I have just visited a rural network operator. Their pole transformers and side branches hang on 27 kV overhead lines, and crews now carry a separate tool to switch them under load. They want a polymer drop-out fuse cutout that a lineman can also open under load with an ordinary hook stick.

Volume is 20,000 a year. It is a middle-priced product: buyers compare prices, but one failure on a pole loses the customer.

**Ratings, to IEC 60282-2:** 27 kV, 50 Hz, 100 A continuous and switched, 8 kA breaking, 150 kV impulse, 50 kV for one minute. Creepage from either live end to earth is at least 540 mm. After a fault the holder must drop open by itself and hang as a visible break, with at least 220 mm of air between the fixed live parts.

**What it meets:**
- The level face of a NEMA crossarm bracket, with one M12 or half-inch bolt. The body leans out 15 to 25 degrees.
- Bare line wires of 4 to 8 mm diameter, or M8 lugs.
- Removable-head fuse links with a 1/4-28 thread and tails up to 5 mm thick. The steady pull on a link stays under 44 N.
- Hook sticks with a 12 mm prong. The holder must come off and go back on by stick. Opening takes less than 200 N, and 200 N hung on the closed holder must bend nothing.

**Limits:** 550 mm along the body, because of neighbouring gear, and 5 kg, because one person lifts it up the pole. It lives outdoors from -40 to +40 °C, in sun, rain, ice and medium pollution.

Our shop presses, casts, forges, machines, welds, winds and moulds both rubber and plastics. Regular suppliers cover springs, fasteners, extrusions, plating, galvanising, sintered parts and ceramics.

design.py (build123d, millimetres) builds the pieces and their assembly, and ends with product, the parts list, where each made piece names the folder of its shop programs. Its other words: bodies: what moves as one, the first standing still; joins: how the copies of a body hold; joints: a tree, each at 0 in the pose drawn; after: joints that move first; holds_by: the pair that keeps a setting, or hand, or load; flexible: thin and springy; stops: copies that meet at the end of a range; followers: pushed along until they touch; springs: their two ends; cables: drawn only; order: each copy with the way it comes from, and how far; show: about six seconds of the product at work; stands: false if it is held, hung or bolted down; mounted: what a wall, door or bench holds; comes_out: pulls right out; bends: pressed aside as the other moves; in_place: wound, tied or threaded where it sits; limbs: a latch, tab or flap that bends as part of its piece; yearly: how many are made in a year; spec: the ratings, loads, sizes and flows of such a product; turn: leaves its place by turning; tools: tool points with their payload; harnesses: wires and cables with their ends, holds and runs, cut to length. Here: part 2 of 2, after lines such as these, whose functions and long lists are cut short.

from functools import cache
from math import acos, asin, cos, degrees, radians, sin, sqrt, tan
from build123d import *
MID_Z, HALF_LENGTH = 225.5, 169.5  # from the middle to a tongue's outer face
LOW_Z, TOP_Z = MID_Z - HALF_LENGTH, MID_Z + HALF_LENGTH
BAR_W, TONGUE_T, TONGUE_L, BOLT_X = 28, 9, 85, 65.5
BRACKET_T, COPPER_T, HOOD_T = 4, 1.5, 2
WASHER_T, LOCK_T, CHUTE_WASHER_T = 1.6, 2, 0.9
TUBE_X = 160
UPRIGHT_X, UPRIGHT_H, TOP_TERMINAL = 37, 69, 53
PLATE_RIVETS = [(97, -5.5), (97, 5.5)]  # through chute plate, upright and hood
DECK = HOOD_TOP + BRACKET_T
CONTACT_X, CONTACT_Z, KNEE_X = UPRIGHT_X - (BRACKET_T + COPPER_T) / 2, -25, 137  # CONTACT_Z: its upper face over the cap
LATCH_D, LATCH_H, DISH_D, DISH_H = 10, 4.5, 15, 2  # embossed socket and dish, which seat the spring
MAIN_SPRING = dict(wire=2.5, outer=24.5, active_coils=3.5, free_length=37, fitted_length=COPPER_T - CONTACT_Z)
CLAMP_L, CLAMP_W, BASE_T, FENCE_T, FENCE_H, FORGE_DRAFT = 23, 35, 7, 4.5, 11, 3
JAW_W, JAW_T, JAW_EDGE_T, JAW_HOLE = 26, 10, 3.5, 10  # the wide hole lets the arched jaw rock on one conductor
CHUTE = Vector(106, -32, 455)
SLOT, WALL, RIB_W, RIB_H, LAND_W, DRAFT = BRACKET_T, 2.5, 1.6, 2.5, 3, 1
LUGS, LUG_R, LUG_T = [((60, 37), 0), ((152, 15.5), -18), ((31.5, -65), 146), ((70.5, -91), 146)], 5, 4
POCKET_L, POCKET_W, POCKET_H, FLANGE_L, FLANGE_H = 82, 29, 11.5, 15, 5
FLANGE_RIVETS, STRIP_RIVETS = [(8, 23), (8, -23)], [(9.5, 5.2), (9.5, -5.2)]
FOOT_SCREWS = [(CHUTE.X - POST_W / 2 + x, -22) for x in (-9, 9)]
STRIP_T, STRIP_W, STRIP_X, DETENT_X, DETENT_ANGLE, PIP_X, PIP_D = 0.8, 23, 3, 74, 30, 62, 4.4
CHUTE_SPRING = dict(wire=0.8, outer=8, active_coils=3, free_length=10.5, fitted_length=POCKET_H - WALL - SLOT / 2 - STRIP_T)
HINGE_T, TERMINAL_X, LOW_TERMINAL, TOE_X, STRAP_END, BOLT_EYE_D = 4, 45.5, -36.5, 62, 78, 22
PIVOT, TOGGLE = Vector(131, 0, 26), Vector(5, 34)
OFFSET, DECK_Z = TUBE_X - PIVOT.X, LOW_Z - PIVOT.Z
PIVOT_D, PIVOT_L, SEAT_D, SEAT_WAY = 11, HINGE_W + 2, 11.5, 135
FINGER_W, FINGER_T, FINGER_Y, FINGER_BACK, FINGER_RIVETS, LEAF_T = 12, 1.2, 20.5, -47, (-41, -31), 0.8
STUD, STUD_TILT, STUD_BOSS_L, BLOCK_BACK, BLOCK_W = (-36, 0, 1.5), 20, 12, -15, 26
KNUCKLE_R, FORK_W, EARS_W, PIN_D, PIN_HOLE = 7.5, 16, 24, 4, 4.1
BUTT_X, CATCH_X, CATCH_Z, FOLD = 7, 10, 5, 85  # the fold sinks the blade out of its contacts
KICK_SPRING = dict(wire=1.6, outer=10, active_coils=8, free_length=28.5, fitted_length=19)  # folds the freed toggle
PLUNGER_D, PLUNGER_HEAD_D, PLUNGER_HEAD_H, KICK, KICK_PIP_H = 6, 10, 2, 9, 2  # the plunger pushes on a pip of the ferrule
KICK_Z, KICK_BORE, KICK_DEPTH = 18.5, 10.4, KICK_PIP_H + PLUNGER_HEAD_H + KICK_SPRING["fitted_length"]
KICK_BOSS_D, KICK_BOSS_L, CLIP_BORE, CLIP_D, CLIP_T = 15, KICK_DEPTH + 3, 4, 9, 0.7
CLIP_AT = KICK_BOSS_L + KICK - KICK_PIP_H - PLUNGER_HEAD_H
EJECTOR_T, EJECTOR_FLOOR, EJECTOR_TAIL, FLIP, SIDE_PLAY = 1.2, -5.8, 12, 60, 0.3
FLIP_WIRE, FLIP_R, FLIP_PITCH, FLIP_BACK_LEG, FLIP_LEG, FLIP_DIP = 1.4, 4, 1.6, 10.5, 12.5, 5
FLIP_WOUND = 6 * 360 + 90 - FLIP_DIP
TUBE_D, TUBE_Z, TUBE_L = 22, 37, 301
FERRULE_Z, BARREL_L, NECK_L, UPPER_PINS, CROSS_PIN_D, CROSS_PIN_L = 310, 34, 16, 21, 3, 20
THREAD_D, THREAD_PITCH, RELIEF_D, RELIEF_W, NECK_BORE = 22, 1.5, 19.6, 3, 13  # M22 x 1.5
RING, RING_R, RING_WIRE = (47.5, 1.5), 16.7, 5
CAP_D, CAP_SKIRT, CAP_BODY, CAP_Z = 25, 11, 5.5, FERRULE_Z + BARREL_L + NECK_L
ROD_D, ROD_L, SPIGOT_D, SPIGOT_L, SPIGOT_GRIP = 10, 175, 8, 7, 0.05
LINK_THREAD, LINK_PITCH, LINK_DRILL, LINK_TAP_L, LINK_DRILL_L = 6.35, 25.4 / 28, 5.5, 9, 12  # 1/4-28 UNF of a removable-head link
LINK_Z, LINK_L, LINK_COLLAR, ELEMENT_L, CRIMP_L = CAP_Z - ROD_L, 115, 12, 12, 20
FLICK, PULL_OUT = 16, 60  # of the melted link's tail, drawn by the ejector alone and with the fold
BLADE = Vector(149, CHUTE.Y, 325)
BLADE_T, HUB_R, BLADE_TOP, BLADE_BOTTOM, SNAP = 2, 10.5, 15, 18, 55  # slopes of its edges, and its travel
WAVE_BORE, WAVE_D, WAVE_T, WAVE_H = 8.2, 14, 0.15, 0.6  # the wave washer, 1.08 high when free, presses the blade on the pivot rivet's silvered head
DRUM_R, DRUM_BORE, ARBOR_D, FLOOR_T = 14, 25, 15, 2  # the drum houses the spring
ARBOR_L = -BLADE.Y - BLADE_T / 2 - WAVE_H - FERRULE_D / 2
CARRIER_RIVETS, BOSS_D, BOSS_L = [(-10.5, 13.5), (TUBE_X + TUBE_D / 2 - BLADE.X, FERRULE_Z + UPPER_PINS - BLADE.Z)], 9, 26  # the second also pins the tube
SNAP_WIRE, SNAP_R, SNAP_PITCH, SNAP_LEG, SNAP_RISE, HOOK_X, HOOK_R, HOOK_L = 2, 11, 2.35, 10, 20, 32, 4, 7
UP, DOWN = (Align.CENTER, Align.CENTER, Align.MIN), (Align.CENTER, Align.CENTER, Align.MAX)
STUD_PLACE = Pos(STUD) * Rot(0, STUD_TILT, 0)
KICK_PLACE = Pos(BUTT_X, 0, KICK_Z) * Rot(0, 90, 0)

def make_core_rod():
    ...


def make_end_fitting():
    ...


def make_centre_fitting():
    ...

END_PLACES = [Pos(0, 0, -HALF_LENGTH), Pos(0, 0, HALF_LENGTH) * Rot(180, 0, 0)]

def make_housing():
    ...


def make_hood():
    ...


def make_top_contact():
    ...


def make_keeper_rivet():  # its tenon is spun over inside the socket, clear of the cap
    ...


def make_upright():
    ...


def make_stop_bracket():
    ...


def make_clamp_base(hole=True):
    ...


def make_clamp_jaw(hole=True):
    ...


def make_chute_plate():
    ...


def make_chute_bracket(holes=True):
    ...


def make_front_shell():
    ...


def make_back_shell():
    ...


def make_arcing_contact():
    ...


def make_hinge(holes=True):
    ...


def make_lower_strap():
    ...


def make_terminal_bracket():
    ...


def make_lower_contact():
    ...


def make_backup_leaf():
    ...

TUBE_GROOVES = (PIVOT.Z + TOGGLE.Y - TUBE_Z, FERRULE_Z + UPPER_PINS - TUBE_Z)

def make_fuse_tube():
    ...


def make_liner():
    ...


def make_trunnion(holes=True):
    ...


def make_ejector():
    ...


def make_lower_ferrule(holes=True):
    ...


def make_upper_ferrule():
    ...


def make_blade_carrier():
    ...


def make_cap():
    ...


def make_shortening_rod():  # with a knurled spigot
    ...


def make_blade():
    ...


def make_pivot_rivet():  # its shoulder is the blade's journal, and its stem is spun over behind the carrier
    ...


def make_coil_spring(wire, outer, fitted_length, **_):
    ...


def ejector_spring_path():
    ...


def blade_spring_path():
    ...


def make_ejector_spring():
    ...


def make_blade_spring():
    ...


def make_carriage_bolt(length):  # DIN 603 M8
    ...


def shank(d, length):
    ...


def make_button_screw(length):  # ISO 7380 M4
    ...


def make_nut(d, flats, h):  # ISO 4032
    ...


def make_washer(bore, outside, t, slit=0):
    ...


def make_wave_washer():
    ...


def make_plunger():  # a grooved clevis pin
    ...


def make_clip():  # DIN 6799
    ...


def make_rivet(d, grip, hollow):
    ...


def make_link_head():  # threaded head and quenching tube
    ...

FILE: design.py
def make_link_element():  # element and the sleeve of the tail
    with BuildPart() as element:
        Cylinder(0.75, ELEMENT_L, align=DOWN)
        with Locations((0, 0, -ELEMENT_L)):
            Cylinder(2.5, CRIMP_L, align=DOWN)
    return element.part


# Places
FRONT, OVER = Rot(90, 0, 0), Rot(180, 0, 0)
at_middle, at_top, at_low, at_pivot = Pos(0, 0, MID_Z), Pos(0, 0, TOP_Z), Pos(0, 0, LOW_Z), Pos(PIVOT)
at_chute, at_blade, at_stud = Pos(CHUTE) * FRONT, Pos(BLADE) * FRONT, at_pivot * STUD_PLACE * OVER
chute_sides = [at_chute, at_chute * OVER]
pads = [Pos(x - BRACKET_T / 2 - COPPER_T, 0, z) * Rot(0, -90, 0) for x, z in ((UPRIGHT_X, TOP_Z + TOP_TERMINAL), (TERMINAL_X, LOW_Z + LOW_TERMINAL))]
nut_seats = [at_top * Pos(BOLT_X, 0, -TONGUE_T - BRACKET_T) * OVER, at_low * Pos(BOLT_X, 0, TONGUE_T), *[pad * Pos(0, 0, BASE_T + JAW_T) for pad in pads]]
foot_seats = [at_top * Pos(*at, DECK) * OVER for at in FOOT_SCREWS]
at_flip_spring = at_pivot * FRONT * Pos(0, 0, FLIP_PITCH * FLIP_WOUND / 720)
at_plunger = at_pivot * KICK_PLACE * Pos(0, 0, -KICK_PIP_H - PLUNGER_HEAD_H)
at_arbor = at_blade * Pos(0, 0, -BLADE_T / 2 - WAVE_H)
at_carrier = at_arbor * Pos(0, 0, -ARBOR_L)
at_snap_spring = at_blade * Pos(0, 0, -HOOK_R) * Rot(0, 0, BLADE_TOP)
RIVETS = {  # diameter, grip, metal
    "Contact rivet": (3, HINGE_T + FINGER_T + LEAF_T, "brass"),
    "Plate rivet": (4, 2 * BRACKET_T + HOOD_T, "stainless steel"),
    "Carrier rivet": (CROSS_PIN_D, FLOOR_T + BOSS_L, "stainless steel"),
    "Strip rivet": (4, SLOT + 2 * STRIP_T, "copper"),
    "Flange rivet": (5, 2 * FLANGE_H, "copper"),
    "Rim rivet": (4, 2 * LUG_T, "aluminium"),
    "Toggle pin": (PIN_D, EARS_W, "stainless steel"),
    "Ejector pin": (PIN_D, PIVOT_L + 2 * SIDE_PLAY, "stainless steel"),
}
HOLLOW_RIVETS = ("Flange rivet", "Rim rivet")

if __name__ == "__main__":
    rivet = {name: make_rivet(d, grip, name in HOLLOW_RIVETS) for name, (d, grip, _) in RIVETS.items()}
    nut = make_nut(8, 13, 6.8)
    assembly = Compound(children=[
        at_middle * make_centre_fitting(),  # Centre fitting-1
        at_middle * make_core_rod(),  # Core rod-1
        *[at_middle * place * make_end_fitting() for place in END_PLACES],  # End fitting
        at_middle * make_housing(),  # Housing-1
        at_top * make_hood(),  # Hood-1
        at_top * make_top_contact(),  # Top contact-1
        at_top * Pos(TUBE_X, 0, CONTACT_Z) * make_coil_spring(**MAIN_SPRING),  # Contact spring-1
        at_top * Pos(TUBE_X, 0, CONTACT_Z + LATCH_H) * make_keeper_rivet(),  # Keeper rivet-1
        at_top * make_upright(),  # Upright-1
        at_top * Pos(0, 0, DECK) * make_chute_plate(),  # Chute plate-1
        *[at_top * Pos(*at, DECK + BRACKET_T) * rivet["Plate rivet"] for at in PLATE_RIVETS],  # Plate rivet
        at_top * make_stop_bracket(),  # Stop bracket-1
        at_top * Pos(BOLT_X, 0, DECK) * make_carriage_bolt(35),  # Tongue bolt-1
        at_low * Pos(BOLT_X, 0, -HINGE_T - COPPER_T - BRACKET_T) * OVER * make_carriage_bolt(35),  # Tongue bolt-2
        *[pad * make_clamp_base() for pad in pads],  # Clamp base
        *[pad * Pos(0, 0, BASE_T) * make_clamp_jaw() for pad in pads],  # Clamp jaw
        *[pad * Pos(0, 0, -COPPER_T - BRACKET_T) * OVER * make_carriage_bolt(45) for pad in pads],  # Terminal bolt
        *[seat * make_washer(8.4, 16, WASHER_T) for seat in nut_seats + [at_stud]],  # Washer
        *[seat * Pos(0, 0, WASHER_T) * make_washer(8.5, 14.8, LOCK_T, 0.5) for seat in nut_seats + [at_stud]],  # Lock washer
        *[seat * Pos(0, 0, WASHER_T + LOCK_T) * nut for seat in nut_seats],  # Nut
        at_chute * make_chute_bracket(),  # Chute bracket-1
        at_chute * make_front_shell(),  # Front shell-1
        at_chute * make_back_shell(),  # Back shell-1
        *[side * make_arcing_contact() for side in chute_sides],  # Arcing contact
        *[side * Pos(PIP_X, 0, SLOT / 2 + STRIP_T) * make_coil_spring(**CHUTE_SPRING) for side in chute_sides],  # Detent spring
        *[at_chute * Pos(*at, SLOT / 2 + STRIP_T) * rivet["Strip rivet"] for at in STRIP_RIVETS],  # Strip rivet
        *[at_chute * Pos(*at, FLANGE_H) * rivet["Flange rivet"] for at in FLANGE_RIVETS],  # Flange rivet
        *[at_chute * Pos(*at, LUG_T) * rivet["Rim rivet"] for at, _ in LUGS],  # Rim rivet
        *[seat * Pos(0, 0, -2 * BRACKET_T) * OVER * make_button_screw(16) for seat in foot_seats],  # Chute screw
        *[seat * make_washer(4.2, 7.6, CHUTE_WASHER_T, 0.3) for seat in foot_seats],  # Chute washer
        *[seat * Pos(0, 0, CHUTE_WASHER_T) * make_nut(4, 7, 3.2) for seat in foot_seats],  # Chute nut
        at_pivot * make_hinge(),  # Hinge-1
        at_low * make_lower_strap(),  # Lower strap-1
        at_low * make_terminal_bracket(),  # Terminal bracket-1
        *[at_pivot * Pos(0, y) * make_lower_contact() for y in (-FINGER_Y, FINGER_Y)],  # Lower contact
        *[at_pivot * Pos(0, y) * make_backup_leaf() for y in (-FINGER_Y, FINGER_Y)],  # Backup leaf
        *[at_pivot * Pos(x, y, DECK_Z + HINGE_T) * rivet["Contact rivet"] for y in (-FINGER_Y, FINGER_Y) for x in FINGER_RIVETS],  # Contact rivet
        at_pivot * make_trunnion(),  # Trunnion-1
        at_plunger * OVER * make_coil_spring(**KICK_SPRING),  # Dropout spring-1
        at_plunger * make_plunger(),  # Plunger-1
        at_plunger * Pos(0, 0, -CLIP_AT - CLIP_T) * make_clip(),  # Plunger clip-1
        at_pivot * make_ejector(),  # Ejector-1
        at_flip_spring * make_ejector_spring(),  # Ejector spring-1
        at_pivot * FRONT * Pos(0, 0, PIVOT_L / 2 + SIDE_PLAY) * rivet["Ejector pin"],  # Ejector pin-1
        at_pivot * STUD_PLACE * Pos(0, 0, STUD_BOSS_L) * shank(8, 30),  # Cable stud-1
        at_stud * Pos(0, 0, WASHER_T + LOCK_T) * nut,  # Cable nut-1
        at_pivot * FRONT * Pos(TOGGLE.X, TOGGLE.Y, EARS_W / 2) * rivet["Toggle pin"],  # Toggle pin-1
        at_pivot * make_lower_ferrule(),  # Lower ferrule-1
        Pos(TUBE_X, 0, TUBE_Z) * make_fuse_tube(),  # Fuse tube-1
        Pos(TUBE_X, 0, TUBE_Z) * make_liner(),  # Liner-1
        Pos(TUBE_X, 0, FERRULE_Z) * make_upper_ferrule(),  # Upper ferrule-1
        *[Pos(TUBE_X + side * TUBE_D / 2, CROSS_PIN_L / 2, TUBE_Z + TUBE_GROOVES[0]) * FRONT * make_washer(1.8, CROSS_PIN_D, CROSS_PIN_L) for side in (-1, 1)],  # Ferrule pin
        Pos(TUBE_X, 0, CAP_Z) * make_cap(),  # Cap-1
        Pos(TUBE_X, 0, CAP_Z) * make_shortening_rod(),  # Shortening rod-1
        Pos(TUBE_X, 0, LINK_Z) * make_link_head(),  # Link head-1
        Pos(TUBE_X, 0, LINK_Z - LINK_COLLAR) * make_link_element(),  # Link element-1
        at_carrier * make_blade_carrier(),  # Blade carrier-1
        *[at_carrier * Pos(*at, FLOOR_T) * rivet["Carrier rivet"] for at in CARRIER_RIVETS],  # Carrier rivet
        at_blade * make_blade(),  # Arcing blade-1
        at_arbor * make_wave_washer(),  # Wave washer-1
        at_arbor * make_pivot_rivet(),  # Pivot rivet-1
        at_snap_spring * make_blade_spring(),  # Blade spring-1
    ])


def copies(name, count):
    return [f"{name}-{i + 1}" for i in range(count)]


def put(names, way, travel):
    return {"put": names if isinstance(names, list) else [names], "from": way, "travel": travel}


def nutted(n, way, nut=None):
    return [put(name, way, 26) for name in (f"Washer-{n}", f"Lock washer-{n}", nut or f"Nut-{n}")]


def thread(male, d, pitch, start, end):
    return {"male": male, "d": d, "pitch": pitch, "from": start, "to": end}


def made(name, material, finish, **more):
    return {name: {"folder": name.lower().replace(" ", "_"), "material": material, "finish": finish, **more}}


def carriage_bolt(length, grams):
    return {"bought": f"carriage bolt M8 x {length}, DIN 603, full thread, A2-70", "material": "stainless steel 304", "finish": "stainless steel", "grams": grams,
            "threads": [thread(True, 8, 1.25, (0, 0, -length), (0, 0, -7))]}


def spring_tips(copy, place, path, first, second):
    return {"copy": copy, "from": [first, (place * path) @ 0], "to": [second, (place * path) @ 1]}


ABOVE, BELOW, LEFT, RIGHT, NEAR, FAR = (0, 0, 1), (0, 0, -1), (-1, 0, 0), (1, 0, 0), (0, -1, 0), (0, 1, 0)
STUD_WAY, OVER_TRAVEL, SWING = at_stud.z_axis.direction, -0.95, 218.2
LINK = "fuse link 27 kV 20 A type K, removable head, with tail"

product = {
    "name": "Polymer load-break drop-out fuse cutout",
    "yearly": 20000,
    "pieces": {
        **made("Core rod", "pultruded GRP", "#c9cfa0 plastic"),
        **made("End fitting", "cast steel", "zinc steel"),
        **made("Centre fitting", "cast steel", "zinc steel"),
        **made("Housing", "silicone HTV", "#3a3c42 plastic"),
        **made("Hood", "mild steel S235", "zinc steel"),
        **made("Top contact", "copper CuCr1Zr", "copper"),
        **made("Contact spring", "stainless steel 304", "stainless steel"),
        **made("Keeper rivet", "stainless steel 304", "stainless steel", set=True),
        **made("Upright", "mild steel S235", "zinc steel"),
        **made("Stop bracket", "mild steel S235", "zinc steel"),
        **made("Clamp base", "brass CW617N", "tin"),
        **made("Clamp jaw", "brass CW617N", "tin"),
        **made("Chute plate", "mild steel S235", "zinc steel"),
        **made("Chute bracket", "mild steel S235", "zinc steel"),
        **made("Front shell", "acetal (POM)", "#bdbcb0 plastic"),
        **made("Back shell", "acetal (POM)", "#bdbcb0 plastic"),
        **made("Arcing contact", "phosphor bronze", "bronze", flexible=True),
        **made("Detent spring", "stainless steel 304", "stainless steel"),
        **made("Hinge", "brass CC754S", "brass"),
        **made("Lower strap", "copper ETP", "copper"),
        **made("Terminal bracket", "structural steel S355", "zinc steel"),
        **made("Lower contact", "beryllium copper", "silver"),  # mill-hardened strip
        **made("Backup leaf", "stainless spring steel 301", "stainless steel", flexible=True),
        **made("Trunnion", "brass CC754S", "silver", threads=[thread(False, 8, 1.25, STUD, (STUD_PLACE * Pos(0, 0, STUD_BOSS_L)).position)]),
        **made("Dropout spring", "stainless steel 304", "stainless steel"),
        **made("Ejector", "stainless steel 304", "stainless steel"),
        **made("Ejector spring", "stainless spring steel 301", "stainless steel"),
        **made("Lower ferrule", "brass CC754S", "brass"),
        **made("Fuse tube", "insulation winding", "#7f8386 paint"),
        **made("Liner", "insulation winding", "#b9a58a plastic"),
        **made("Upper ferrule", "brass CC754S", "brass", threads=[thread(True, THREAD_D, THREAD_PITCH, (0, 0, BARREL_L + RELIEF_W), (0, 0, BARREL_L + NECK_L))]),
        **made("Cap", "brass C360", "silver", threads=[thread(False, THREAD_D, THREAD_PITCH, (0, 0, -CAP_SKIRT), (0, 0, 0))]),
        **made("Shortening rod", "copper ETP", "silver", threads=[thread(False, LINK_THREAD, LINK_PITCH, (0, 0, -ROD_L), (0, 0, LINK_TAP_L - ROD_L))]),
        **made("Arcing blade", "stainless steel 304", "stainless steel"),
        **made("Blade carrier", "stainless steel 304", "stainless steel"),
        **made("Pivot rivet", "brass C260", "silver", set=True),
        **made("Blade spring", "stainless spring steel 301", "stainless steel"),
        **{name: {"bought": f"RIVET {d}x{grip:g}", "material": metal, "finish": metal} for name, (d, grip, metal) in RIVETS.items()},
        **{name: {"bought": size, "material": "stainless steel 304", "finish": "stainless steel"} for name, size in {
            "Washer": "ISO7089 M8", "Nut": "ISO4032 M8", "Chute screw": "ISO7380 M4x16", "Chute nut": "ISO4032 M4", "Cable stud": "ROD M8x30",
            "Plunger clip": "DIN6799 4"}.items()},
        "Plunger": {"bought": "clevis pin 6 x 34 with a groove for a DIN 6799 clip, A2", "material": "stainless steel 304", "finish": "stainless steel", "grams": 8.7},
        "Cable nut": {"bought": "ISO4032 M8", "material": "brass", "finish": "brass"},
        "Tongue bolt": carriage_bolt(35, 18),
        "Terminal bolt": carriage_bolt(45, 21),
        "Lock washer": {"bought": "spring lock washer M8, DIN 127 B, 8.1 x 14.8 x 2", "material": "stainless steel", "finish": "stainless steel", "grams": 1.6},
        "Chute washer": {"bought": "spring lock washer M4, DIN 127 B, 4.1 x 7.6 x 0.9", "material": "stainless steel", "finish": "stainless steel", "grams": 0.2},
        "Wave washer": {"bought": "wave spring washer 8 x 14 x 0.15, for 8 mm shaft, 25 N", "material": "stainless spring steel 301", "finish": "stainless steel", "grams": 0.12, "flexible": True},
        "Ferrule pin": {"bought": "coiled spring pin ISO 8750 3 x 20, stainless", "material": "stainless spring steel 301", "finish": "stainless steel", "grams": 0.7},
        "Link head": {"bought": LINK, "material": "copper", "finish": "#8a5a2b plastic", "grams": 12, "threads": [thread(True, LINK_THREAD, LINK_PITCH, (0, 0, 7), (0, 0, 0))]},
        "Link element": {"bought": LINK, "material": "copper", "finish": "tin", "grams": 4},
    },
    "bodies": {
        "frame": ["Centre fitting-1"],
        "trunnion": ["Trunnion-1", "Dropout spring-1", "Ejector pin-1", "Ejector spring-1", "Cable stud-1", "Washer-5", "Lock washer-5", "Cable nut-1"],
        "ejector": ["Ejector-1"],
        "plunger": ["Plunger-1", "Plunger clip-1"],
        "holder": ["Lower ferrule-1", "Toggle pin-1", "Fuse tube-1", "Liner-1", "Upper ferrule-1", *copies("Ferrule pin", 2), "Cap-1", "Shortening rod-1", "Link head-1",
                   "Blade carrier-1", *copies("Carrier rivet", 2), "Wave washer-1", "Pivot rivet-1", "Blade spring-1"],
        "blade": ["Arcing blade-1"],
        "element": ["Link element-1"],
    },
    "joins": [
        *[[fitting, "Core rod-1", "crimp"] for fitting in ("Centre fitting-1", *copies("End fitting", 2))],  # the sockets are drawn before the crimp closes them
        *[["Housing-1", insert, "overmould"] for insert in ("Core rod-1", "Centre fitting-1", *copies("End fitting", 2))],
        *[[piece, "Fuse tube-1", "glue"] for piece in ("Liner-1", "Lower ferrule-1", "Upper ferrule-1")],
        *[[pin, "Lower ferrule-1", "press"] for pin in copies("Ferrule pin", 2)],
        ["Pivot rivet-1", "Blade carrier-1", "stake"],
        ["Shortening rod-1", "Cap-1", "press"],  # on a knurl
        ["Cable stud-1", "Trunnion-1", "glue"],  # thread locker
    ],
    "joints": [
        # The latch holds at 0 only. A slam runs on to the stop bracket, and the socket draws the cap back
        {"name": "swing", "type": "hinge", "on": "frame", "moves": "trunnion", "at": PIVOT, "axis": FAR, "range": [OVER_TRAVEL, SWING], "holds_by": ["latch", "Cap-1"]},
        {"name": "toggle", "type": "hinge", "on": "trunnion", "moves": "holder", "at": PIVOT + (TOGGLE.X, 0, TOGGLE.Y), "axis": NEAR, "range": [0, FOLD],
         "after": {"melt": PULL_OUT, "flip": FLIP, "swing": 90}, "holds_by": ["Ejector-1", "Lower ferrule-1"]},
        {"name": "kick", "type": "slide", "on": "trunnion", "moves": "plunger", "at": at_plunger.position, "axis": RIGHT, "range": [0, KICK]},
        {"name": "flip", "type": "hinge", "on": "trunnion", "moves": "ejector", "at": PIVOT, "axis": FAR, "range": [0, FLIP], "after": {"melt": FLICK}},
        {"name": "snap", "type": "hinge", "on": "holder", "moves": "blade", "at": BLADE, "axis": NEAR, "range": [0, SNAP], "after": {"swing": 45}},
        {"name": "melt", "type": "slide", "on": "holder", "moves": "element", "at": (TUBE_X, 0, LINK_Z - 35), "axis": BELOW, "range": [0, PULL_OUT], "comes_out": True, "holds_by": "load"},
    ],
    "stops": [
        {"joint": "swing", "at": OVER_TRAVEL, "between": ["Upper ferrule-1", "Stop bracket-1"]},
        {"joint": "swing", "at": SWING, "between": ["Fuse tube-1", "Terminal bracket-1"]},
        *[{"joint": "toggle", "at": at, "between": ["Lower ferrule-1", "Trunnion-1"]} for at in (0, FOLD)],
        {"joint": "kick", "at": KICK, "between": ["Plunger clip-1", "Trunnion-1"]},
        {"joint": "flip", "at": FLIP, "between": ["Ejector-1", "Trunnion-1"]},
        *[{"joint": "snap", "at": at, "between": ["Arcing blade-1", "Blade carrier-1"]} for at in (0, SNAP)],
    ],
    "limbs": [{"name": "latch", "of": "Top contact-1", "box": [(TONGUE_L + 5, -BAR_W, 2 * CONTACT_Z), (TUBE_X + 40, BAR_W, DECK)], "at": (TONGUE_L + 5, 0, TOP_Z + COPPER_T / 2), "axis": NEAR, "range": [-3.1, 3.8],
               "with": ["Keeper rivet-1"]}],
    "followers": [{"joint": "latch", "between": ["latch", "Cap-1"], "toward": -1}, {"joint": "kick", "between": ["Plunger-1", "Lower ferrule-1"], "toward": 1}],
    "bends": [[contact, "Arcing blade-1"] for contact in copies("Arcing contact", 2)],
    "springs": [
        {"copy": "Contact spring-1", "from": ["frame", (TUBE_X, 0, TOP_Z + COPPER_T)], "to": ["latch", (TUBE_X, 0, TOP_Z + CONTACT_Z)]},
        {"copy": "Dropout spring-1", "from": ["trunnion", PIVOT + (BUTT_X - KICK_DEPTH, 0, KICK_Z)], "to": ["plunger", at_plunger.position]},
        spring_tips("Ejector spring-1", at_flip_spring, ejector_spring_path(), "trunnion", "ejector"),
        spring_tips("Blade spring-1", at_snap_spring, blade_spring_path(), "holder", "blade"),
    ],
    # The link's tail runs down the tube and under the ejector to the stud
    "harnesses": [{
        "name": "Link tail", "after": "Cable nut-1",
        "ends": {"link": {"on": "Link element-1", "by": "lead", "at": (TUBE_X, 0, LINK_Z - LINK_COLLAR - ELEMENT_L - CRIMP_L), "out": BELOW},
                 "stud": {"on": "Cable stud-1", "by": "screw", "at": (at_stud * Pos(8, 0, WASHER_T / 2)).position, "out": at_stud.x_axis.direction}},
        "runs": [["link", 181, (TUBE_X, 0, TUBE_Z), PIVOT + (OFFSET - 0.5, 0, -3), PIVOT + (OFFSET - 7, 0, -9), PIVOT + (-EJECTOR_TAIL, 0, -9), "stud"]],
        "cables": [{"kind": "1x4 flex tinned copper rope", "d": 2.8, "from": "link", "to": "stud", "cores": [["L1", "1", "1", "grey", 20]]}]}],
    "order": [
        {"put": ["Centre fitting-1"]}, put("Core rod-1", ABOVE, 190), put("End fitting-1", BELOW, 40), put("End fitting-2", ABOVE, 40),
        {"put": ["Housing-1"], "in_place": "poured"},
        {"group": "hood", "steps": [
            {"put": ["Hood-1"]}, put("Upright-1", ABOVE, 20), put("Chute plate-1", ABOVE, 70), put(copies("Plate rivet", 2), ABOVE, 70),
            put("Contact spring-1", BELOW, 30), put("Top contact-1", BELOW, 95), put("Keeper rivet-1", ABOVE, 40)]},
        put("@hood", ABOVE, 40), put("Tongue bolt-1", ABOVE, 40), put("Stop bracket-1", BELOW, 25), *nutted(1, BELOW),
        {"group": "hinge", "steps": [{"put": ["Hinge-1"]}, put(copies("Lower contact", 2), BELOW, 60), put(copies("Backup leaf", 2), BELOW, 60), put(copies("Contact rivet", 4), ABOVE, 15)]},
        put("@hinge", BELOW, 20), put("Lower strap-1", BELOW, 20), put("Terminal bracket-1", BELOW, 50), {"put": ["Tongue bolt-2"], "path": [(0, 0, -37), (0, -50, 0)]}, *nutted(2, ABOVE),
        put("Terminal bolt-1", RIGHT, 50), put("Terminal bolt-2", RIGHT, 120), put(copies("Clamp base", 2), LEFT, 45), put(copies("Clamp jaw", 2), LEFT, 40), *nutted(3, LEFT), *nutted(4, LEFT),
        {"group": "chute", "steps": [
            {"put": ["Chute bracket-1"]}, put("Arcing contact-1", NEAR, 20), put("Arcing contact-2", FAR, 20), put(copies("Strip rivet", 2), NEAR, 20),
            put("Detent spring-1", NEAR, 20), put("Front shell-1", NEAR, 30), put("Detent spring-2", FAR, 20), put("Back shell-1", FAR, 30),
            put(copies("Flange rivet", 2) + copies("Rim rivet", 4), NEAR, 20)]},
        put("@chute", ABOVE, 80), put(copies("Chute screw", 2), ABOVE, 90), put(copies("Chute washer", 2), BELOW, 30), put(copies("Chute nut", 2), BELOW, 30),
        {"group": "link", "steps": [{"put": ["Cap-1"]}, put("Shortening rod-1", BELOW, 25), put(["Link head-1", "Link element-1"], BELOW, 15)]},
        {"group": "fuse holder", "steps": [
            {"put": ["Liner-1"]}, {"put": ["Fuse tube-1"], "in_place": "wound"}, put("Lower ferrule-1", BELOW, 55), put("Upper ferrule-1", ABOVE, 35), put(copies("Ferrule pin", 2), FAR, 30),
            {"group": "carrier", "steps": [
                {"group": "blade", "steps": [{"put": ["Arcing blade-1"]}, put("Blade spring-1", (-sin(radians(BLADE_TOP)), 0, cos(radians(BLADE_TOP))), 30)]},
                {"put": ["Blade carrier-1"]}, put("Wave washer-1", NEAR, 10), put("@blade", NEAR, 30), put("Pivot rivet-1", NEAR, 30)]},
            put("@carrier", NEAR, 20), put(copies("Carrier rivet", 2), FAR, 40),
            {"group": "trunnion", "steps": [{"put": ["Trunnion-1"]}, put("Dropout spring-1", RIGHT, 30), put("Plunger-1", RIGHT, 45), put("Plunger clip-1", NEAR, 20)]},
            put("@trunnion", LEFT, 40), put("Toggle pin-1", NEAR, 40), put("Ejector spring-1", BELOW, 25), put("Ejector-1", BELOW, 25), put("Ejector pin-1", NEAR, 80),
            put("Cable stud-1", STUD_WAY, 20), put("@link", ABOVE, 310), *nutted(5, STUD_WAY, "Cable nut-1")]},
        {"put": ["@fuse holder"], "turn": {"at": PIVOT, "axis": FAR, "angle": 145}, "path": [(-5, 0, 5), (0, 0, 37), (90, 0, 0)]},
    ],
    "show": [
        {"move": {"swing": 10, "snap": 32}, "seconds": 0.5},  # load break: the detents hold the blade back
        {"move": {"swing": 17, "snap": 50}, "seconds": 0.4},
        {"move": {"swing": 24, "snap": 0}, "seconds": 0.3},
        {"move": {"swing": 0}, "seconds": 0.9},
        {"move": {"melt": FLICK, "flip": FLIP}, "seconds": 0.6},  # the link melts
        {"move": {"melt": PULL_OUT, "toggle": FOLD, "swing": FOLD - 6}, "seconds": 0.8},
        {"move": {"swing": 205, "toggle": 35}, "seconds": 2},  # the holder falls, and its weight draws the toggle back onto the plunger
    ],
    "stands": False,
    "mounted": ["Centre fitting-1"],
    "spec": {
        "volts": 27000, "amps": 100, "hz": 50, "ka": 8, "bil_kv": 150, "watts_lost": 12, "cooling": "AN", "grams": 4120,
        # A lead with an M8 lug lies on the clamp's base, in place of the jaw
        "mates": [*[[bolt, "stud M8", (pad * Pos(0, 0, BASE_T)).position, LEFT] for bolt, pad in zip(copies("Terminal bolt", 2), pads)], ["Cable stud-1", "stud M8"],
                  ["Centre fitting-1", "NEMA crossarm bracket, bolt M12"], ["Shortening rod-1", "removable-head fuse link, 1/4-28 UNF"]],
        "swap": {"pull": ABOVE, "grip": "Trunnion-1", "release": "swing", "live": True, "tools": True},
        "loads": [{"on": "Upper ferrule-1", "newtons": 200, "way": BELOW, "at": (TUBE_X + RING[0], 0, FERRULE_Z + RING[1] - RING_R)}],  # a hook stick in the ring
    },
}
